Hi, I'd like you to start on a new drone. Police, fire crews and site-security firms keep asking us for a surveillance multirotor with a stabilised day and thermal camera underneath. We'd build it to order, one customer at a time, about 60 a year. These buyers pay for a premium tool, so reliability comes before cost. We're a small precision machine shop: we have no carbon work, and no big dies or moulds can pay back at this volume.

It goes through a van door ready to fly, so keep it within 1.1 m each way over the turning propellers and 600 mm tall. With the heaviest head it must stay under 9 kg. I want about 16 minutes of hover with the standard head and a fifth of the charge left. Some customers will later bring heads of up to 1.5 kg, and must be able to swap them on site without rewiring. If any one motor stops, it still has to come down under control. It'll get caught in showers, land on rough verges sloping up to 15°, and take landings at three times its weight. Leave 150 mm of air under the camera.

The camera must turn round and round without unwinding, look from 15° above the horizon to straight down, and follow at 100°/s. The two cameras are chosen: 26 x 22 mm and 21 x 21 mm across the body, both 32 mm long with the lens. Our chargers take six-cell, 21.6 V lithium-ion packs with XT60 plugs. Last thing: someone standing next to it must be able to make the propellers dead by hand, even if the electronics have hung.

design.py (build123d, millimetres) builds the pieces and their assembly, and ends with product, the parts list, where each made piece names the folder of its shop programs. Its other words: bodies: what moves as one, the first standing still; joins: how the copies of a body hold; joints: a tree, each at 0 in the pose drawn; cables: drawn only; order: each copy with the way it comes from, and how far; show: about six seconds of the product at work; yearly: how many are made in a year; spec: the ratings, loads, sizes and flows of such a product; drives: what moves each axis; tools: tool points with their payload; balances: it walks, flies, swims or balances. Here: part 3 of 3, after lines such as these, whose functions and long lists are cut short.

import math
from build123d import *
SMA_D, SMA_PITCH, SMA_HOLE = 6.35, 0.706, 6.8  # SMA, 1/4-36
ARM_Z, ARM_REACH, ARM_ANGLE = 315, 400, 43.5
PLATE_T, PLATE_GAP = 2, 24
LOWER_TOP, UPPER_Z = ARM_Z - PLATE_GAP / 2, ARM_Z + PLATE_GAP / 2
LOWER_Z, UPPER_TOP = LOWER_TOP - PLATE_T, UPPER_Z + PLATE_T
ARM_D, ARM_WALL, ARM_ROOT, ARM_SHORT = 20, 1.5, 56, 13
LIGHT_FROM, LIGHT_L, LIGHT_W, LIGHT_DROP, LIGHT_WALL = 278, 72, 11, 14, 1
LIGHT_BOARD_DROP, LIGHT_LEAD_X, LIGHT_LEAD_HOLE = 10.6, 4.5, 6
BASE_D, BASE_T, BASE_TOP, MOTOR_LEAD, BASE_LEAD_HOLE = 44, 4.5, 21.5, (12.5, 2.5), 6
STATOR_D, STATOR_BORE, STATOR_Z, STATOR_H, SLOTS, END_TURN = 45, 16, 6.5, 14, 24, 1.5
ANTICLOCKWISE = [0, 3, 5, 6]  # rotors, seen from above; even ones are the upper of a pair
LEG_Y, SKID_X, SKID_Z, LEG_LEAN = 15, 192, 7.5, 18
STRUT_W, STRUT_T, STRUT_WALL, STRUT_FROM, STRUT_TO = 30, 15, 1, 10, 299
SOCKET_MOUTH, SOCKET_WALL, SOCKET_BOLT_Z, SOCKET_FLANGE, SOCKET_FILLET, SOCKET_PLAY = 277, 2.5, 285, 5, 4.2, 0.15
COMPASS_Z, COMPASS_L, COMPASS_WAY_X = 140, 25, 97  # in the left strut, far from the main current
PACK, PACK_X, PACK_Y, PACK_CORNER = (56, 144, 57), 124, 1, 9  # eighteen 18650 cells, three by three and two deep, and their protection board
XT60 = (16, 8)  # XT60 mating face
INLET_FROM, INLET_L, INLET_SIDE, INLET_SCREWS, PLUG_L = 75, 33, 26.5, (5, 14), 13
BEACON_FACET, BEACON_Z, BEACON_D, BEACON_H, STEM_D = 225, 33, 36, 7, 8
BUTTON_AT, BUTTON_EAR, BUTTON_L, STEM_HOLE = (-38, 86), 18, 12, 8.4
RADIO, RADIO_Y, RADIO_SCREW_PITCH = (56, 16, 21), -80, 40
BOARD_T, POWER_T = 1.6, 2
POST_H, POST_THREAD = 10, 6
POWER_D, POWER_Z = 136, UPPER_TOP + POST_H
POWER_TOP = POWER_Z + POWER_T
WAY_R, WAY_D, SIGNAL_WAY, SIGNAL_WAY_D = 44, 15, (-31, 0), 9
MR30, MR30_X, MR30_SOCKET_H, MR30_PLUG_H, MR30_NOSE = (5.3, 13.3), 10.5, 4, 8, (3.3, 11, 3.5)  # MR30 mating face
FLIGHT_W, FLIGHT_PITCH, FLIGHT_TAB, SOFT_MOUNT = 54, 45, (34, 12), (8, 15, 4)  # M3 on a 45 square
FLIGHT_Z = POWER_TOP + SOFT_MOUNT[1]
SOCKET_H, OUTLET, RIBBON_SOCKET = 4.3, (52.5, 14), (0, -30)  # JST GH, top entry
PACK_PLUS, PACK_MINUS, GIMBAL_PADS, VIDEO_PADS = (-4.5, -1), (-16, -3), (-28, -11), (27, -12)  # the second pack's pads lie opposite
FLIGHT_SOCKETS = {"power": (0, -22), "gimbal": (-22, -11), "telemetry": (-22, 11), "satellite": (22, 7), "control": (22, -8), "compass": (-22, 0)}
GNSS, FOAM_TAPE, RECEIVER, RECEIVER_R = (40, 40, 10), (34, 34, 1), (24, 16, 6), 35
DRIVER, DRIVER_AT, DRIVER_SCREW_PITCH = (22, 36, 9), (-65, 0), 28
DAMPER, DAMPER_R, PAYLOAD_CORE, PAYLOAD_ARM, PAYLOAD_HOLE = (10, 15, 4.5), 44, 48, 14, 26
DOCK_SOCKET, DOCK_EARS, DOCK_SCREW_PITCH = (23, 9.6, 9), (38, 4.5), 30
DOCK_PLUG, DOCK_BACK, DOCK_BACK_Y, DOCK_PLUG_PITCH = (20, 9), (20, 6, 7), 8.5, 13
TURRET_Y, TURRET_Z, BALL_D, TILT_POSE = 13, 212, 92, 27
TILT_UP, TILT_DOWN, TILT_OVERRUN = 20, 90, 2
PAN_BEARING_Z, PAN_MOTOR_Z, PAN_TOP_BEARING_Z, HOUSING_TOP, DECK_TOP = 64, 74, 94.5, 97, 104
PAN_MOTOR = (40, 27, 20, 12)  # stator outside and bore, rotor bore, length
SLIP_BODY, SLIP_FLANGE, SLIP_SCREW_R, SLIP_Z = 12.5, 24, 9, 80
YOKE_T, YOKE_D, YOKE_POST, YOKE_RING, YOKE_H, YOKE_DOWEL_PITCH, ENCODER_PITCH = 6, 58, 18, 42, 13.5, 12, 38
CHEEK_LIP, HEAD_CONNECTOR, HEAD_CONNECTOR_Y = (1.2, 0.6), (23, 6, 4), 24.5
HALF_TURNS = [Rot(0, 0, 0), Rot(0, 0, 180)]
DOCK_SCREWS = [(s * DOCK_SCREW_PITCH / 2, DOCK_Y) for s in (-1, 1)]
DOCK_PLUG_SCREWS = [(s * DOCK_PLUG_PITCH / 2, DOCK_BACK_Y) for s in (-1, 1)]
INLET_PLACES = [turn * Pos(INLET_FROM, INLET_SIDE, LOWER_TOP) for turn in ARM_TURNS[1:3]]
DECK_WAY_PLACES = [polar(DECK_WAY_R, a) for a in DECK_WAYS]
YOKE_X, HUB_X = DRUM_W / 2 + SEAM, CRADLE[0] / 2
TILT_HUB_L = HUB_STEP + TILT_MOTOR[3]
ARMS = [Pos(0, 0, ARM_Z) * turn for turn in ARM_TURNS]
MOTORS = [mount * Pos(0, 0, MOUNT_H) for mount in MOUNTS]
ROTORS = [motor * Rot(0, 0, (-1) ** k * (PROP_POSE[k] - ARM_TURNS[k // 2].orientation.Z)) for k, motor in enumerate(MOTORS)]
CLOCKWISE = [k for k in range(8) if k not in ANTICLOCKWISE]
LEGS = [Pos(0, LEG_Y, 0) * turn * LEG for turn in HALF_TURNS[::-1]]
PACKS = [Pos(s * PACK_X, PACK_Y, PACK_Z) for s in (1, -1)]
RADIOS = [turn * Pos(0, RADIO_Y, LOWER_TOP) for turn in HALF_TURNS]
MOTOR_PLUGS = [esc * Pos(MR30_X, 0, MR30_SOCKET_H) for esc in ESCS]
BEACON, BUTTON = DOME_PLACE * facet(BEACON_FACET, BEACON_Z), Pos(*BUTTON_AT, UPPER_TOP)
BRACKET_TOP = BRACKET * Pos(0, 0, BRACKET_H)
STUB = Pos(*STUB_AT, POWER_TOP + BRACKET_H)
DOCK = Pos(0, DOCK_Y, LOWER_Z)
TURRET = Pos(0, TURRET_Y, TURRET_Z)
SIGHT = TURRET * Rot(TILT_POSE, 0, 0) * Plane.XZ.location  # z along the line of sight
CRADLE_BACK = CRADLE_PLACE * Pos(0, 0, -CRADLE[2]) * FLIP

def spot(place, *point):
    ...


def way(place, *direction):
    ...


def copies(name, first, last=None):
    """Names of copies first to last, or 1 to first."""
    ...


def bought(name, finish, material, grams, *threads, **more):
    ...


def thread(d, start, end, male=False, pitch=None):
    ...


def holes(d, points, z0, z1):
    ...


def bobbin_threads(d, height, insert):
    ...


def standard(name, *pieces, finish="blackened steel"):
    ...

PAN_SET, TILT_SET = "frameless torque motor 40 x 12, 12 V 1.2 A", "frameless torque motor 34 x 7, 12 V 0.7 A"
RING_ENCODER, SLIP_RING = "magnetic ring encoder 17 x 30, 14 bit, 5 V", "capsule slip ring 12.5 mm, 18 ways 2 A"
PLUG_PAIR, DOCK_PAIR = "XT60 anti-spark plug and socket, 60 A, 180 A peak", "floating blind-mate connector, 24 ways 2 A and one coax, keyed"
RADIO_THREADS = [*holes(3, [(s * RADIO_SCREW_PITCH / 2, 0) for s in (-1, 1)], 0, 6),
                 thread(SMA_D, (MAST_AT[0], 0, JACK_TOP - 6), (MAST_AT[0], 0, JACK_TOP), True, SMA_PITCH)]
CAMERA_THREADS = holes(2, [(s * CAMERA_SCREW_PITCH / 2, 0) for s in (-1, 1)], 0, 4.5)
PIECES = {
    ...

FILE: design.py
    "Turret socket": bought(DOCK_PAIR + ", socket", "black plastic", "PA6", 4, *holes(3, [(x, 0) for x, _ in DOCK_SCREWS], 0, DOCK_EARS[1])),
    "Turret plug": bought(DOCK_PAIR + ", plug", "black plastic", "PA6", 3, *holes(2, DOCK_PLUG_SCREWS, 0, DOCK_BACK[2] - 2)),
    "Head connector": bought("keyed wire-to-wire connector block, 14 ways 1 A", "white plastic", "PA6", 1),
    "Video transmitter": bought("video transmitter 5.8 GHz, 12 V 4 W, SMA jack", "#55575c paint", "aluminium", 48, *RADIO_THREADS),
    "Telemetry radio": bought("telemetry radio 868 MHz, 5 V 1 W, SMA jack", "#55575c paint", "aluminium", 42, *RADIO_THREADS),
    "Mast antenna": bought("dual-band mast antenna 868 MHz and 5.8 GHz, 207 mm with side element, SMA plug", "black plastic", "plastic", 14, thread(SMA_D, (0, 0, 0), (0, 0, 7), False, SMA_PITCH)),
    "Stub antenna": bought("stub antenna 2.4 GHz, bulkhead 1/4-36", "black plastic", "plastic", 5, thread(SMA_D, (0, 0, 0), (0, 0, -7), True, SMA_PITCH)),
    "Stub nut": bought("SMA bulkhead nut 1/4-36", "brass", "brass", 0.35, thread(SMA_D, (0, 0, 0), (0, 0, 1.8), False, SMA_PITCH)),
    "Beacon": bought("white LED beacon 12 V 1 W, M8 x 0.75 stem", "white plastic", "PC", 9, thread(STEM_D, (0, 0, 0), (0, 0, -5), True, 0.75)),
    "Panel nut": bought("panel nut M8 x 0.75", "zinc steel", "steel", 0.6, thread(STEM_D, (0, 0, 0), (0, 0, 1.8), False, 0.75)),
    "Arming button": bought("sealed latching push button with 5 V lamp, M8 x 0.75, 24 V 0.1 A", "black plastic", "PA6", 2, thread(STEM_D, (0, 0, 0), (0, 0, -BUTTON_L), True, 0.75)),
    "Satellite receiver": bought("GNSS receiver with patch antenna, 5 V 0.3 W", "#c9b79a plastic", "ceramic", 28),
    "Compass": bought("potted three-axis compass module in a foam sleeve, I2C, 5 V 0.05 W", "black rubber", "foam", 3),
    "Control receiver": bought("radio control receiver 2.4 GHz, 5 V 0.2 W", "black plastic", "ABS", 5),
    "Gimbal controller": bought("two-axis brushless gimbal controller 22.2 V 2 x 1.5 A, with a 12 V camera outlet", "#33353f paint", "aluminium", 16, *holes(3, [(0, s * DRIVER_SCREW_PITCH / 2) for s in (-1, 1)], 0, 6)),
    "Foam tape": bought("double-sided acrylic foam tape 34 x 34 x 1", "#8b8e86 plastic", "foam", 0.8),
    "Lead bush": bought("rubber cable bush for a 7 hole", "black rubber", "rubber", 0.1), "Deck bush": bought("rubber cable bush for a 4 hole", "black rubber", "rubber", 0.1),
    "Hub bush": bought("rubber cable bush for a 6 hole", "black rubber", "rubber", 0.2), "Arm bush": bought("rubber cable bush for a 17 hole", "black rubber", "rubber", 0.2),
    "Cradle grommet": bought("oval rubber grommet for an 18 x 7 slot", "black rubber", "rubber", 0.2), "Roof bush": bought("rubber cable bush for a 9.5 hole", "black rubber", "rubber EPDM", 0.1),
    "Board post": bought("aluminium hexagon spacer M3 x 10, male and female", "aluminium", "aluminium", 0.7,
                         thread(3, (0, 0, POST_H), (0, 0, POST_H - POST_THREAD)), thread(3, (0, 0, 0), (0, 0, -POST_THREAD), True)),
    "Soft mount": bought("silicone gel mount 8 x 15, 0.3 N/mm, M3 x 4 both ends", "black rubber", "silicone", 1.5, *bobbin_threads(*SOFT_MOUNT)),
    "Payload damper": bought("silicone anti-vibration mount 10 x 15, 12 N/mm, M3 x 4.5 both ends", "black rubber", "silicone", 2.5, *bobbin_threads(*DAMPER)),
    "T-joint screw": bought("stainless thumb screw M3x8, knurled head 7 x 6, with nylon patch", "blackened steel", "stainless steel", 2.1, thread(3, (0, 0, 0), (0, 0, -8), True)),
    "Tilt shim": bought("shim washer 10 x 13 x 0.5", "steel", "spring steel", 0.2),
    "Tilt wave washer": bought("wave spring washer 10 x 13, 0.8 free, 10 N at 0.5", "blackened steel", "spring steel", 0.1, flexible=True),
    "Pan stator": bought(PAN_SET, "copper", "electrical steel", 53), "Pan rotor": bought(PAN_SET, "steel", "steel", 21),
    "Tilt stator": bought(TILT_SET, "copper", "electrical steel", 21), "Tilt rotor": bought(TILT_SET, "steel", "steel", 9),
    "Pan encoder ring": bought(RING_ENCODER + ", magnet ring", "blackened steel", "ferrite", 5), "Pan encoder head": bought(RING_ENCODER + ", read head", "#1c6b3c plastic", "FR4", 1),
    "Tilt encoder": bought("on-axis magnetic encoder board, 14 bit, 5 V", "#1c6b3c plastic", "FR4", 1.5),
    "Encoder magnet": bought("encoder magnet NdFeB 6 x 2.5, magnetised across its diameter", "chrome", "steel", 0.53),
    "Slip ring body": bought(SLIP_RING, "black plastic", "plastic", 7), "Slip ring rotor": bought(SLIP_RING, "brass", "plastic", 3),
    "Snap ring": bought("circlip DIN 471 25 x 1.2", "blackened steel", "spring steel", 1.9, flexible=True),
    "Daylight camera": bought("daylight zoom camera block 1080p, 5 V 2 W", "black plastic", "aluminium", 34, *CAMERA_THREADS),
    "Thermal camera": bought("thermal camera core 320 x 256 with lens, 5 V 0.6 W", "#33353f paint", "aluminium", 22, *CAMERA_THREADS),
    "Camera board": bought("camera control board with gyro and video encoder, 12 V 1.5 W", "#1c6b3c plastic", "FR4", 9),
    "Daylight window": bought("coated glass window 28.6 x 20.6 x 1.5", "#0c0e0c plastic", "glass", 2.2),
    "Thermal window": bought("germanium window 25.6 x 23.6 x 1.5", "#141a12 plastic", "glass", 4.8),
    **standard("BEARING 6805", "Pan bearing outer ring", "Pan bearing inner ring", finish="steel"),
    **standard("BEARING 6803", "Deck bearing outer ring", "Deck bearing inner ring", finish="steel"),
    **standard("BEARING 6800", "Tilt bearing outer ring", "Tilt bearing inner ring", finish="steel"),
    **standard("CLINCH M3", "Dome nut", "Hatch nut", finish="zinc steel"), **standard("INSERT M3x4", "T-joint insert", finish="brass"),
    **standard("ISO2338 2x4", "Clamp dowel", finish="steel"), **standard("ISO2338 2x8", "Yoke dowel", finish="steel"),
    **standard("ISO2338 2x5", "Root dowel", "Mount dowel", "Cradle dowel", finish="steel"),
    **standard("ISO2338 2x14", "Skid pin", finish="stainless steel"), **standard("ISO2338 4x8", "Stop pin", finish="steel"),
    **standard("ISO4762 M3x20", "Frame bolt, thread lock"), **standard("ISO4762 M3x35", "Leg bolt, thread lock"),
    **standard("ISO4762 M3x25", "Socket bolt"), **standard("ISO10511 M3", "Socket nut"),
    **standard("ISO7380 M3x5", "Soft mount screw, thread lock", finish="stainless steel"),
    **standard("ISO7380 M3x6", "Unit screw, thread lock", "Post screw, thread lock", "Plate screw, thread lock", "Dome screw, thread lock", "Damper screw, thread lock",
               "Hatch screw, thread lock", finish="stainless steel"),
    **standard("ISO7380 M3x8", "Motor screw, thread lock", "Bracket screw, thread lock", "Turret screw, thread lock"),
    **standard("ISO7380 M3x10", "Leg screw, thread lock", "Neck screw, thread lock", "Yoke screw, thread lock"),
    **standard("ISO7380 M3x14", "Hub screw, thread lock", "Deck screw, thread lock"), **standard("ISO7380 M3x20", "Mount screw, thread lock"),
    **standard("ISO4762 M2x5", "Read head screw, thread lock", "Slip ring screw, nylon patch", "Encoder screw, thread lock"),
    **standard("ISO4762 M2x6", "Cradle screw, thread lock", "Plug screw, thread lock"),
    **standard("ISO4762 M2x8", "Camera screw, thread lock", "Camera board screw, thread lock"), **standard("ISO4762 M2x10", "Cheek screw, thread lock"),
    **standard("TAPPING 2.2x9.5", "Drum screw"),
}

ROTOR_NAMES = [f"{arm} {deck} rotor" for arm in ("front right", "front left", "rear right", "rear left") for deck in ("upper", "lower")]
PROPELLER_NAMES = [f"Propeller CCW-{ANTICLOCKWISE.index(k) + 1}" if k in ANTICLOCKWISE else f"Propeller CW-{CLOCKWISE.index(k) + 1}" for k in range(8)]
MOUNT_NAMES = copies("Front motor mount", 4) + copies("Rear motor mount", 4)
LENS_NAMES = copies("Front light lens", 2) + copies("Rear light lens", 2)
BODIES = {
    "frame": [],
    **{name: [*[f"{piece}-{n}" for piece in ("Motor bell", "Magnet ring", "Hub cap")], PROPELLER_NAMES[n - 1], *copies("Hub screw, thread lock", 2 * n - 1, 2 * n)]
       for n, name in enumerate(ROTOR_NAMES, 1)},
    "yoke": ["Pan shaft-1", "Snap ring-1", "Pan bearing inner ring-1", "Deck bearing inner ring-1", "Pan rotor-1", "Encoder shield-1", "Pan encoder ring-1", "Slip ring rotor-1", "Neck-1",
             *copies("Neck screw, thread lock", 4), *copies("Yoke arm", 2), *copies("Yoke dowel", 4), *copies("Yoke screw, thread lock", 2), *copies("Tilt bearing outer ring", 2),
             "Tilt stator-1", "Head connector-1", "Tilt encoder-1", *copies("Encoder screw, thread lock", 2), *copies("Cheek", 2), *copies("Cheek screw, thread lock", 8)],
    "drum": ["Camera drum-1", *copies("Tilt hub", 2), *copies("Tilt bearing inner ring", 2), "Tilt rotor-1", "Encoder magnet-1", "Stop pin-1", "Hub bush-1", *copies("Drum screw", 4),
             "Tilt shim-1", "Tilt wave washer-1", *copies("Cradle dowel", 4),
             *copies("Cradle screw, thread lock", 4), "Camera cradle-1", "Cradle grommet-1", "Daylight camera-1", "Thermal camera-1", *copies("Camera screw, thread lock", 4), "Camera board-1",
             *copies("Camera board screw, thread lock", 4), "Daylight window-1", "Thermal window-1"],
}


def each(count, *joins):
    """The same joins in count like units; a piece with (name, m) has m copies in each."""
    return [[f"{name}-{(n - 1) * many + k}", f"{other}-{n}", how] for n in range(1, count + 1) for piece, other, how in joins
            for name, many in [piece if isinstance(piece, tuple) else (piece, 1)] for k in range(1, many + 1)]


# Arms are squeezed between clamp halves and mount halves by their screws, and clocked by dowels.
# The pack saddles are bedded in elastic adhesive; their pegs locate them, and the straps hold them down.
JOINS = [
    *each(4, ("Arm collar", "Arm", "glue")),
    *[[name, f"{piece}-{n}", "glue"] for n, name in enumerate(LENS_NAMES, 1) for piece in ("Arm", "Light board")],
    *each(2, ("Skid", "T-joint", "glue"), ("Skid pin", "T-joint", "glue"), ("Strut", "Leg socket", "glue"), ("T-joint insert", "T-joint", "press"),
          (("Skid ring", 4), "Skid", "press"), (("Skid cap", 2), "Skid", "press"), ("Pack saddle", "Pack tray", "glue"), (("Pack pad", 2), "Pack saddle", "glue")),
    *each(1, (("Dome nut", 4), "Upper plate", "press"), (("Hatch nut", 4), "Lower plate", "press"), (("Speed controller", 8), "Power board", "solder"),
          (("Thermal pad", 4), "Upper plate", "glue"), ("Compass", "Strut", "press"),
          ("Foam tape", "Receiver bracket", "glue"), ("Satellite receiver", "Foam tape", "glue"), ("Control receiver", "Receiver bracket", "glue"),
          ("Pan stator", "Pan housing", "glue"), ("Snap ring", "Pan shaft", "snap"), ("Pan rotor", "Pan shaft", "glue"),
          ("Encoder shield", "Pan shaft", "glue"), ("Pan encoder ring", "Pan shaft", "glue"),
          ("Tilt stator", "Yoke arm", "glue"), ("Head connector", "Yoke arm", "glue"), ("Tilt rotor", "Tilt hub", "glue"), ("Stop pin", "Tilt hub", "press"),
          ("Daylight window", "Camera drum", "glue"), ("Thermal window", "Camera drum", "glue")),
    ["Encoder magnet-1", "Tilt hub-2", "glue"],
    # Outer rings are set with retaining compound; the shaft's top end slides in the deck's bearing
    *each(2, ("Tilt bearing outer ring", "Yoke arm", "glue")),
    *each(1, ("Pan bearing outer ring", "Pan housing", "glue"), ("Deck bearing outer ring", "Pan deck", "glue")),
    # Inner rings are a light push fit, size for size, and are kept by shoulders and clips, not by the press
    *each(2, ("Tilt bearing inner ring", "Tilt hub", "press")),
    *each(1, ("Pan bearing inner ring", "Pan shaft", "press"), ("Deck bearing inner ring", "Pan shaft", "press")),
    # The 2 mm dowels are m6 in H7, pushed in with retaining compound
    *[[f"Mount dowel-{n}", name, "press"] for n, name in enumerate(MOUNT_NAMES, 1)], *each(4, ("Root dowel", "Arm clamp", "press")),
    *[[f"Clamp dowel-{n}", f"Arm clamp-{n + 4}", "press"] for n in range(1, 5)],
    *each(2, (("Yoke dowel", 2), "Yoke arm", "press")), *each(1, (("Cradle dowel", 4), "Camera cradle", "press")),
    # Rubber bushes are oversize and grip by their own spring; they are drawn as squeezed
    *[[f"Lead bush-{n}", name, "press"] for n, name in enumerate(MOUNT_NAMES, 1)], *each(4, ("Arm bush", "Arm", "press")),
    *each(1, (("Deck bush", 2), "Pan deck", "press"), ("Hub bush", "Tilt hub", "press"), ("Cradle grommet", "Camera cradle", "press"), ("Roof bush", "Dome", "press")),
    ["Lead bush-9", "Lower plate-1", "press"],
    # A bead of silicone turns the slip ring's rotor and lets it float
    ["Slip ring rotor-1", "Pan shaft-1", "glue"],
    # The straps close by hook and loop, and the plugs hold by their sprung contacts; all are undone by hand
    *each(2, (("Pack strap", 2), "Pack tray", "tie"), (("Pack strap", 2), "Battery pack", "tie"), ("Pack plug", "Pack socket", "press")),
    *each(8, ("Motor plug", "Speed controller", "press")), ["Turret plug-1", "Turret socket-1", "press"],
]

UP, DOWN = [0, 0, 1], [0, 0, -1]


def put(names, direction=None, travel=30):
    return {"put": [names] if isinstance(names, str) else names, **({"from": direction, "travel": travel} if direction else {})}


def group(name, *steps):
    return {"group": name, "steps": list(steps)}


def bearing(name, n, direction, travel=30):
    return put([f"{name} bearing outer ring-{n}", f"{name} bearing inner ring-{n}"], direction, travel)


def motor_step(n):
    out, back = way(MOTORS[n - 1], 0, 0, 1), way(MOTORS[n - 1], 0, 0, -1)
    return group(f"pod half {n}", put(MOUNT_NAMES[n - 1]), put(f"Mount dowel-{n}", out), put(f"Lead bush-{n}", back),
                 put([f"{piece}-{n}" for piece in ("Motor base", "Motor stator", "Motor bell", "Magnet ring")], out),
                 put(copies("Motor screw, thread lock", 4 * n - 3, 4 * n), back))


def arm_steps(n):
    return [
        motor_step(2 * n - 1), motor_step(2 * n),
        group(f"light {n}", put(LENS_NAMES[n - 1]), put(f"Light board-{n}", UP)),
        group(f"arm {n}", put(f"Arm-{n}"), put(f"Arm collar-{n}", way(ARMS[n - 1], 1, 0, 0), 50), put(f"Arm bush-{n}", way(ARMS[n - 1], -1, 0, 0)), put(f"@light {n}", DOWN),
              put(f"@pod half {2 * n - 1}", UP), put(f"@pod half {2 * n}", DOWN),
              put(copies("Mount screw, thread lock", 4 * n - 3, 4 * n - 2), UP, 60), put(copies("Mount screw, thread lock", 4 * n - 1, 4 * n), DOWN, 60))]


def leg_steps(n):
    along, across, rise = way(LEGS[n - 1], 0, 1, 0), way(LEGS[n - 1], 1, 0, 0), way(LEGS[n - 1], 0, 0, 1)
    against = lambda direction: [-v for v in direction]
    return group(
        f"leg {n}", put(f"T-joint-{n}"), put(f"T-joint insert-{n}", against(along)), put(f"Skid-{n}", along, 265), put(f"Skid pin-{n}", across),
        put(f"Skid ring-{4 * n - 2}", along, 165), put(f"Skid ring-{4 * n - 3}", along), put(f"Skid cap-{2 * n}", along),
        put(f"Skid ring-{4 * n - 1}", against(along), 165), put(f"Skid ring-{4 * n}", against(along)), put(f"Skid cap-{2 * n - 1}", against(along)),
        put(f"Strut-{n}", rise, 40), put(f"T-joint screw-{n}", against(along)), *([put("Compass-1", rise, STRUT_TO - COMPASS_Z + 10)] if n == 1 else []),
        put(f"Leg socket-{n}", rise), put(f"Socket bolt-{n}", across, 40), put(f"Socket nut-{n}", against(across), 15))


RIGHT, LEFT, AHEAD, ASTERN = [1, 0, 0], [-1, 0, 0], way(SIGHT, 0, 0, 1), way(SIGHT, 0, 0, -1)

TURRET_STEPS = [
    group("cameras", put("Camera cradle-1"), put(copies("Cradle dowel", 2), RIGHT), put(copies("Cradle dowel", 3, 4), LEFT), put("Cradle grommet-1", AHEAD),
          put(["Daylight camera-1", "Thermal camera-1"], AHEAD), put(copies("Camera screw, thread lock", 4), ASTERN),
          put("Camera board-1", ASTERN), put(copies("Camera board screw, thread lock", 4), ASTERN)),
    group("right hub", put("Tilt hub-1"), put(["Stop pin-1", "Hub bush-1"], RIGHT), put("@cameras", LEFT), put(copies("Cradle screw, thread lock", 2), RIGHT)),
    group("right yoke arm", put("Yoke arm-1"), bearing("Tilt", 1, LEFT), put(["Tilt stator-1", "Head connector-1"], RIGHT), put(copies("Yoke dowel", 2), UP)),
    group("left yoke arm", put("Yoke arm-2"), bearing("Tilt", 2, RIGHT), put("Tilt encoder-1", LEFT), put(copies("Encoder screw, thread lock", 2), LEFT), put(copies("Yoke dowel", 3, 4), UP)),
    group("head", put("Camera drum-1"),
          *[{"put": [name], "path": [[20 * v for v in ASTERN], [50, 0, 0]]} for name in ("Daylight window-1", "Thermal window-1")],
          put("@right hub", RIGHT, 50), put(copies("Drum screw", 4), RIGHT), put("Tilt hub-2", LEFT), put(copies("Cradle screw, thread lock", 3, 4), LEFT), put("Encoder magnet-1", LEFT),
          put("Tilt shim-1", RIGHT), put("@right yoke arm", RIGHT), put("Tilt rotor-1", RIGHT), put("Tilt wave washer-1", LEFT), put("@left yoke arm", LEFT)),
    group("housing", put("Pan housing-1"), bearing("Pan", 1, UP, 40)),
    group("deck", put("Pan deck-1"), put(copies("Deck bush", 2), UP), bearing("Deck", 1, DOWN), put("Pan encoder head-1", DOWN), put(copies("Read head screw, thread lock", 2), DOWN)),
    group("hatch", put("Turret hatch-1"), put(["Turret plug-1", *copies("Payload damper", 4)], UP), put(copies("Damper screw, thread lock", 5, 8) + copies("Plug screw, thread lock", 2), DOWN),
          put("Payload plate-1", UP), put(copies("Damper screw, thread lock", 4), UP)),
    group("turret", put("Neck-1"), put("Pan shaft-1", UP), put(copies("Neck screw, thread lock", 4), DOWN, 40), put("@housing", UP, 40), put("Snap ring-1", UP, 40),
          put("Pan stator-1", UP), put("Pan rotor-1", UP), put("Encoder shield-1", UP), put("Pan encoder ring-1", UP), put("@deck", UP), put(copies("Deck screw, thread lock", 4), UP),
          put(["Slip ring body-1", "Slip ring rotor-1"], UP, 40), put(copies("Slip ring screw, nylon patch", 3), UP),
          put("@head", DOWN, 40), put(copies("Yoke screw, thread lock", 2), UP, 60),
          put("Cheek-1", RIGHT), put(copies("Cheek screw, thread lock", 4), RIGHT), put("Cheek-2", LEFT), put(copies("Cheek screw, thread lock", 5, 8), LEFT),
          put("@hatch", UP), put(copies("Turret screw, thread lock", 4), UP))]
# The order lists only the pieces, not their leads
#   The leads of the units between the plates are plugged in before the upper plate goes on. Those for the power board are soldered from above, before the flight board covers them.
#   The frame bolts stay slack until their arm is home.
ORDER = [
    *[step for n in range(1, 5) for step in arm_steps(n)], leg_steps(1), leg_steps(2), *TURRET_STEPS,
    *[group(f"clamp {n}", put(f"Arm clamp-{n}"), put(name, DOWN)) for n, name in enumerate(copies("Root dowel", 4) + copies("Clamp dowel", 4), 1)],
    group("upper plate", put("Upper plate-1"), put(copies("Dome nut", 4), DOWN), put(copies("Clamp cap", 8), DOWN), put(copies("Board post", 8) + copies("Plate screw, thread lock", 8), UP),
          put("Arming button-1", UP), put("Panel nut-2", DOWN), put(copies("Thermal pad", 4), UP)),
    group("power board", put("Power board-1"), put(copies("Speed controller", 8), DOWN), put(copies("Soft mount", 4), UP), put(copies("Soft mount screw, thread lock", 4), DOWN)),
    group("bracket", put("Receiver bracket-1"), put("Foam tape-1", UP), put(["Satellite receiver-1", "Control receiver-1", "Stub antenna-1"], UP), put("Stub nut-1", DOWN, 40)),
    group("dome", put("Dome-1"), put("Beacon-1", way(BEACON, 0, 0, 1)), put("Panel nut-1", way(BEACON, 0, 0, -1), 10), put("Roof bush-1", UP)),
    put("Lower plate-1"), put(copies("Hatch nut", 4), UP),
    put(["Video transmitter-1", "Telemetry radio-1", "Gimbal controller-1", "Turret socket-1", *copies("Pack socket", 2)], UP), put(copies("Unit screw, thread lock", 12), DOWN),
    *[put(f"@clamp {n}", UP) for n in range(1, 9)], put(copies("Spacer", 4), UP), put(copies("Plate screw, thread lock", 13, 16), DOWN),
    put("@upper plate", UP), put(copies("Plate screw, thread lock", 9, 12), UP), put(copies("Frame bolt, thread lock", 16), DOWN, 40),
    put("Leg block-1", RIGHT), put("Leg block-2", LEFT), put(copies("Pack tray", 2), DOWN), put("@leg 1", DOWN), put("@leg 2", DOWN),
    put(copies("Leg screw, thread lock", 4), UP), put(copies("Leg bolt, thread lock", 4), UP, 40), put("Lead bush-9", UP),
    *[put(f"@arm {n}", way(arm, 1, 0, 0), 60) for n, arm in enumerate(ARMS, 1)],
    put("@power board", UP), put(copies("Post screw, thread lock", 4), UP), put(copies("Motor plug", 8), UP),
    put("Flight board-1", UP), put(copies("Soft mount screw, thread lock", 5, 8), UP), put("@bracket", UP, 40), put(copies("Bracket screw, thread lock", 4), UP, 40),
    put("@dome", UP, 90), put(copies("Dome screw, thread lock", 4), UP), put(copies("Mast antenna", 2), UP),
    put("@turret", DOWN, 40), put(copies("Hatch screw, thread lock", 4), DOWN),
    put(copies("Pack saddle", 2), UP), put(copies("Pack pad", 4), UP), put(copies("Battery pack", 2), UP), {"put": copies("Pack strap", 4), "in_place": "tied"},
    *[put(f"Pack plug-{n}", way(place, 1, 0, 0), 15) for n, place in enumerate(INLET_PLACES, 1)],
    *[step for n, rotor in enumerate(ROTORS, 1) for out in [way(rotor, 0, 0, 1)]
      for step in (put(PROPELLER_NAMES[n - 1], out), put(f"Hub cap-{n}", out), put(copies("Hub screw, thread lock", 2 * n - 1, 2 * n), out))],
]


WORLD, RED, DARK, GREY = Pos(), "#c0281e plastic", "black rubber", "#b9bcc2 plastic"
FLIGHT_TOP, OUTLET_TOP = FLIGHT_Z + BOARD_T + SOCKET_H, POWER_TOP + SOCKET_H
THIN_RISER, CORES = (WAY_R + 4.8, 2.5), (RED, GREY, GREY, DARK)


def via(place, point, direction, body="frame"):
    heading = Vector(*direction).normalized()
    return [body, spot(place, *point), way(place, *heading)]


def cable(d, finish, *stops):
    return {"d": d, "finish": finish, "through": list(stops)}


def arch(start, end):
    """Up from one place, over, and down into another."""
    a, b = start.position, end.position
    return [via(WORLD, a, UP), via(WORLD, (a + b) / 2 + Vector(0, 0, (b - a).length / 2), b - a), via(WORLD, b, DOWN)]


def motor_lead(k):
    arm, side = ARMS[k // 2], (-1) ** k
    riser = arm * Pos(WAY_R, 3 * side, POWER_Z + MR30_SOCKET_H + MR30_PLUG_H - ARM_Z)
    plug = min((place * Pos(0, 0, MR30_PLUG_H) for place in MOTOR_PLUGS), key=lambda end: (end.position - (riser * Pos(9, 30 * side, 0)).position).length)
    x, y = MOTOR_LEAD
    return cable(4, DARK, via(MOTORS[k], (x, y, STATOR_Z - END_TURN), DOWN), via(MOTORS[k], (x, y, -2), DOWN), via(MOTORS[k], (x - 12, y, -14), LEFT),
                 via(arm, (ARM_REACH - 40, 3 * side, 0), LEFT), via(arm, (ARM_ROOT, 3 * side, 0), LEFT),
                 via(arm, (WAY_R, 3 * side, ARM_ROOT - WAY_R), UP), *arch(riser, plug))


def to_outlet(arm, side):
    """Up an arm's way through the power board, and over into the socket on that side of it."""
    (x, y), top = THIN_RISER, OUTLET_TOP - ARM_Z
    return [via(arm, (x, side * y, 14), UP), *arch(arm * Pos(x, side * y, top), arm * Pos(OUTLET[0], side * OUTLET[1], top))]


def light_lead(arm):
    x = LIGHT_FROM + LIGHT_LEAD_X
    return cable(1.5, RED, via(arm, (x, 0, -LIGHT_BOARD_DROP), UP), via(arm, (x - 5, 0, -5.5), LEFT), via(arm, (x - 60, 0, 5), LEFT), via(arm, (ARM_ROOT, 0, 5), LEFT), *to_outlet(arm, 1))


def beacon_lead(aside, colour):
    """A loop under the dome's shoulder lets the dome lift clear before the plug is pulled."""
    round_dome = lambda angle, z, direction, r=51: via(Rot(0, 0, angle), (r + aside, 0, z), direction)
    return cable(1, colour, via(BEACON, (-aside, 0, -5), DOWN), round_dome(BEACON_FACET, 364, (0, 0.15, 1), 49), round_dome(240, 376.5, (0, 1, 0.1)), round_dome(285, 376.5, (0, 1, 0)),
                 round_dome(290, 372, DOWN), round_dome(285, 367.5, (0, -1, 0)), round_dome(268, 372.5, (0.1, -1, 0.1), 54), round_dome(230, 373, (0, -1, -0.1), 56),
                 via(ARMS[1], (OUTLET[0] + aside, -OUTLET[1], OUTLET_TOP - ARM_Z + 10), DOWN), via(ARMS[1], (OUTLET[0] + aside, -OUTLET[1], OUTLET_TOP - ARM_Z), DOWN))


def pack_leads(n):
    """Left pack (0) or right pack (1): from its end, under the arm to the plug, and from the socket to the power board, with room for the turret to sway."""
    inlet, turn, pack = INLET_PLACES[n], HALF_TURNS[n], PACKS[1 - n] * HALF_TURNS[n]
    leads = []
    for s, pad, colour in ((-1, PACK_PLUS, RED), (1, PACK_MINUS, DARK)):
        mouth = INLET_L + PLUG_L
        leads += [cable(4, DARK, via(pack, (-2.2 * s, -PACK[1] / 2, 10), (0, -1, -0.5)), via(inlet, (mouth + 25 + 2.2 * s, -INLET_SIDE, -7), (0, 1, 0)),
                        via(inlet, (mouth + 18 + 1.6 * s, 1.6 * s - 7, -2), (-0.7, 0.7, 0.35)), via(inlet, (mouth, 2.2 * s, XT60[1] / 2), LEFT)),
                  cable(4, colour, via(inlet, (0, -2.2 * s, XT60[1] / 2), LEFT), via(turn, (-18 - 2.2 * s, -48, ARM_Z + 4), (0.3, 0.8, 0.45)),
                        via(turn, (pad[0] - 4 + 1.5 * s, pad[1] - 15, UPPER_Z - 3), (0.2, 0.9, 0.1)), via(turn, (*pad, POWER_Z), UP))]
    return leads


def flight_socket(name):
    return Pos(*FLIGHT_SOCKETS[name], FLIGHT_TOP)


def down_the_signal_way(name):
    lane = (SIGNAL_WAY[0], FLIGHT_SOCKETS[name][1] / 5)
    return [*arch(flight_socket(name), Pos(*lane, FLIGHT_TOP)), via(WORLD, (*lane, UPPER_TOP + 1), DOWN)]


def into_gimbal_controller(y):
    return via(WORLD, (DRIVER_AT[0] + DRIVER[0] / 2, y, LOWER_TOP + DRIVER[2] / 2), LEFT)


def into_turret_plug(x):
    """Over the front damper and down, with room for the turret to sway."""
    return [via(DOCK, (x, DOCK_BACK_Y + 9, 21.5), (0, -1, 0)), via(DOCK, (x, DOCK_BACK_Y, 12.5), DOWN), via(DOCK, (x, DOCK_BACK_Y, DOCK_BACK[2]), DOWN)]


def down_the_yoke(sx, sy):
    """From the slip ring, over the drum and beside a yoke arm into its cheek."""
    stops = [((1.6, 1.4, SLIP_Z - 8), DOWN), ((1.6, 1.4, 58), DOWN), ((9.5, 3.5, 50.3), (1, 0.5, -0.05)), ((20, 10.8, 47), (0.8, 0.4, -0.5)), ((24.7, 11.7, 37.5), (0.35, 0, -1)),
             ((29.5, 10.2, HEAD_CONNECTOR_Y + HEAD_CONNECTOR[1] / 2), (0.55, -0.25, -0.8))]
    return [via(TURRET, (sx * x, sy * y, z), (sx * u, sy * v, w), "yoke") for (x, y, z), (u, v, w) in stops]


def from_head_connector(y):
    return via(TURRET, (YOKE_X + YOKE_T + HEAD_CONNECTOR[2], y, HEAD_CONNECTOR_Y), (1, 0, -0.25), "yoke")


# Pack rail: two 6S packs in parallel, 21.6 V, 50 A in hover and 152 A at peak, by 12 AWG leads and XT60 plugs to the planes of the power board.
#   It feeds the eight 30 A speed controllers, each with a 470 uF can; each reaches its motor (19 A at peak) by an MR30 plug and a three-core 18 AWG lead inside the arm.
#   Behind a 3 A fuse it feeds the gimbal controller. By the turret's plug, this drives the pan motor and reads the pan encoder through the deck;
#   through the slip ring and the connector in the right cheek it drives the tilt motor and gives 12 V to the camera board, whose flex leads feed both cameras.
#   The tilt encoder has its own lead from the slip ring. Video leaves the slip ring by coax, through the turret's plug.
# 12 V rail: regulator on the power board, 2 A, 0.55 A used: light strips (leads in the arms), beacon and video transmitter (own leads).
# 5 V rail: regulator on the power board, 1 A, by a blocking diode and the ribbon to the flight board, which feeds the satellite receiver, compass, control receiver and telemetry radio.
#   The same ribbon takes the eight throttle signals down, and each controller reports its current back on its line.
# Stop: the latching arming button passes 5 V to the enable inputs of all eight controllers, and lights while it does. Released, or with its lead broken, it cuts the drives
#   whatever the processor does. With it latched, the pilot arms from afar, and the buzzer says so; the radio's motor cut stops the drives, and so does a lost throttle signal.
#   With the radio link lost, the aircraft flies home. The motors have no brakes, and the rotors no encoders.
CABLES = [
    *[motor_lead(k) for k in range(8)], *[light_lead(arm) for arm in ARMS], *pack_leads(0), *pack_leads(1),
    cable(1, GREY, via(WORLD, (*RIBBON_SOCKET, OUTLET_TOP), UP), *arch(Pos(*RIBBON_SOCKET, FLIGHT_TOP), flight_socket("power"))),
    cable(1.5, GREY, *down_the_signal_way("gimbal"), via(WORLD, (-41, -4, 314), (-0.7, -0.1, -0.7)), into_gimbal_controller(-5)),
    cable(1.5, GREY, *down_the_signal_way("telemetry"), via(WORLD, (-30, 10, 323), (0.3, 1, 0)), via(WORLD, (-21, 34, 323), (0.3, 1, 0)),
          via(RADIOS[1], (16, RADIO[1] / 2, RADIO[2] / 2), (0, -1, 0))),
    cable(1.5, GREY, *down_the_signal_way("compass"), via(WORLD, (-39, 0, 322.5), LEFT), via(WORLD, (-58, 4, 319), (-1, 0.5, -0.3)), via(WORLD, (-77, LEG_Y, 313), (-1, 0.1, -0.25)),
          via(WORLD, (-COMPASS_WAY_X + 6, LEG_Y, LOWER_TOP + 6), (-1, 0, -0.15)), via(WORLD, (-COMPASS_WAY_X + 1, LEG_Y, LOWER_TOP), DOWN), via(WORLD, (-COMPASS_WAY_X, LEG_Y + 1, 294), (-0.2, 0.2, -1)),
          via(LEGS[0], (0, -4, SOCKET_BOLT_Z), DOWN), via(LEGS[0], (0, 0, COMPASS_Z + COMPASS_L), DOWN)),
    cable(1.5, GREY, via(flight_socket("satellite"), (0, 0, 0), UP), via(BRACKET_TOP, (10, 26, -3.5), (-0.1, 0.6, 0.8)), via(BRACKET_TOP, (9, 26, 3), (0, -0.6, 0.8)),
          via(BRACKET_TOP, (9, GNSS[1] / 2, 5.5), (0, -1, 0))),
    *[cable(1, colour, via(flight_socket("control"), (0, -k, 0), UP), via(BRACKET_TOP, (27 + k, 14 - k / 2, -4.5), (0.5, 0.4, 0.8)), via(BRACKET_TOP, (31 + k, 13, 1.5), (0.3, -0.6, 0.8)),
            via(BRACKET_TOP, (32 + k, RECEIVER[1] / 2, 3.5), (0, -1, 0))) for k, colour in zip((-1.9, -0.6, 0.6, 1.9), CORES)],
    cable(1.2, DARK, via(STUB, (0, 0, -7), DOWN), via(STUB, (4.5, -1, -11), (1, -0.3, 0)), via(WORLD, (-8, -34, 369), (1, -0.4, 0.4)),
          via(BRACKET_TOP, (RECEIVER_R - 3, -RECEIVER[1] / 2, RECEIVER[2] / 2), (0, 1, 0))),
    cable(1.5, RED, via(BUTTON, (0, 0, -BUTTON_L), DOWN), via(BUTTON, (2, -6, -BUTTON_L - 6), (0.35, -1, 0)), via(ARMS[3], (60, -22, -2), (-1, 0.2, 0.2)), *to_outlet(ARMS[3], -1)),
    beacon_lead(0.6, RED), beacon_lead(-0.6, DARK),
    cable(2, RED, via(WORLD, (*GIMBAL_PADS, POWER_Z), DOWN), via(WORLD, (*GIMBAL_PADS, UPPER_TOP), DOWN), via(WORLD, (-40, -10, 313), (-0.8, 0.05, -0.6)), into_gimbal_controller(-10)),
    cable(2, RED, via(WORLD, (*VIDEO_PADS, POWER_Z), DOWN), via(WORLD, (23, -24, 322), (-0.25, -1, -0.15)), via(RADIOS[0], (16, RADIO[1] / 2, RADIO[2] / 2), (0, -1, 0))),
    cable(1.2, DARK, via(DOCK, (6, -DOCK_SOCKET[1] / 2, PLATE_T + 6), (0, -1, 0)), via(RADIOS[0], (8, RADIO[1] / 2, RADIO[2] / 2), (0, -1, 0))),
    cable(2.5, GREY, via(DOCK, (-DOCK_SOCKET[0] / 2, 2, PLATE_T + 7), LEFT), via(WORLD, (-30, -40, 307), (-0.7, 0.7, 0)), via(WORLD, (-44, -19, 307), (-0.6, 0.8, 0)), into_gimbal_controller(-14.5)),
    cable(1.2, DARK, via(TURRET, (0.5, -2, DECK_TOP + 2), UP), via(TURRET, (0.7, -8, DECK_TOP + 8), (0, -1, 0)), *into_turret_plug(1)),
    cable(2.5, GREY, via(TURRET, (3.2, 0, DECK_TOP + 2), UP), via(TURRET, (3.7, -7.7, DECK_TOP + 9.7), (0, -1, 0)), *into_turret_plug(4)),
    cable(1.5, GREY, via(TURRET, (*DECK_WAY_PLACES[0], PAN_TOP_BEARING_Z), UP), via(TURRET, (*DECK_WAY_PLACES[0], DECK_TOP + 2), UP), via(TURRET, (-8.5, 7, DECK_TOP + 7.5), (0.6, -0.8, 0)),
          via(TURRET, (-2, -12, DECK_TOP + 7), (0.05, -1, 0)), *into_turret_plug(-1.5)),
    cable(1.5, DARK, via(TURRET, (*DECK_WAY_PLACES[1], PAN_MOTOR_Z + PAN_MOTOR[3]), UP), via(TURRET, (*DECK_WAY_PLACES[1], DECK_TOP + 2), UP),
          via(TURRET, (10.5, -18, DECK_TOP + 7.5), (-0.25, -1, 0)), *into_turret_plug(7.3)),
    cable(2, GREY, *down_the_yoke(1, 1)), cable(1.5, DARK, *down_the_yoke(1, -1)),
    cable(2, GREY, from_head_connector(0), via(TURRET, (37.3, 0, 20.5), (0.55, 0, -0.83), "yoke"), via(TURRET, (41.5, 0, 6.5), (0, 0, -1), "yoke"), via(TURRET, (HUB_X + TILT_HUB_L, 0, 0), LEFT, "yoke"),
          via(SIGHT, (8.5, 0, 0), LEFT, "drum"), via(SIGHT, (1, 0, -7.5), DOWN, "drum"), via(CRADLE_BACK, (1, 0, 3), UP, "drum")),
    cable(1.5, DARK, from_head_connector(-5), via(TURRET, (38, -5, 18), DOWN, "yoke"), via(TURRET, (HUB_X + TILT_HUB_L, -5, 13.2), (-1, 0, -0.3), "yoke")),
    cable(1.5, GREY, *down_the_yoke(-1, -1), via(TURRET, (-36.5, -7, 20), (-0.5, 0.35, -0.8), "yoke"), via(TURRET, (-YOKE_X - YOKE_H - 0.7, -2, 6), (0.15, 0.3, -1), "yoke")),
    *[cable(1, "#c98a2b plastic", via(SIGHT, (-5, v, -1), (0, -v, 0), "drum"), via(SIGHT, (-5, math.copysign(1.5, v), -6), DOWN, "drum"),
            via(CRADLE_BACK, (-5, -math.copysign(1.5, v), 3), UP, "drum")) for v in (7, -6)],
]


def spun(degrees):
    return {name: degrees if k in ANTICLOCKWISE else -degrees for k, name in enumerate(ROTOR_NAMES)}


product = {
    "name": "Coaxial octocopter surveillance drone with gimbal camera turret",
    "yearly": 60,
    "balances": True,
    "pieces": PIECES,
    "bodies": BODIES,
    "joins": JOINS,
    "joints": [
        *[{"name": name, "type": "hinge", "on": "frame", "moves": name, "at": spot(motor, 0, 0, STATOR_Z + STATOR_H / 2), "axis": UP} for name, motor in zip(ROTOR_NAMES, MOTORS)],
        {"name": "pan", "type": "hinge", "on": "frame", "moves": "yoke", "at": spot(TURRET, 0, 0, PAN_MOTOR_Z), "axis": UP},
        {"name": "tilt", "type": "hinge", "on": "yoke", "moves": "drum", "at": spot(TURRET, 0, 0, 0), "axis": RIGHT, "range": [-TILT_UP - TILT_POSE, TILT_DOWN - TILT_POSE]}],
    "drives": [
        *[{"joint": name, "by": [f"Motor stator-{n}", f"Magnet ring-{n}"], "rated": 0.3, "peak": 0.45, "speed": 6500 * 6} for n, name in enumerate(ROTOR_NAMES, 1)],
        {"joint": "pan", "by": ["Pan stator-1", "Pan rotor-1"], "rated": 0.2, "peak": 0.5, "speed": 120},
        {"joint": "tilt", "by": ["Tilt stator-1", "Tilt rotor-1"], "rated": 0.06, "peak": 0.18, "speed": 120}],
    "tools": [{"on": "Payload plate-1", "at": spot(TURRET, 0, DAMPER_R / 2, DECK_TOP), "payload_kg": 0.8}],  # what a heavier turret may add: 1.5 kg in all
    "cables": CABLES,
    "order": ORDER,
    "show": [
        {"light": True, "seconds": 0.2},
        {"move": {**spun(720), "tilt": -TILT_UP - TILT_POSE}, "seconds": 1, "steady": True},
        {"move": {**spun(1800), "pan": -70, "tilt": 0}, "seconds": 1.2, "steady": True},
        {"move": {**spun(3240), "pan": 110, "tilt": TILT_DOWN - TILT_POSE}, "seconds": 1.6, "steady": True},
        {"move": {**spun(5400), "pan": 360, "tilt": 0}, "seconds": 2.2, "steady": True}],
    "spec": {"grams": 7100, "volts": 21.6, "watts": 1100, "run_hours": 0.26, "use": "aircraft, outdoor", "rpm": 4500},
}
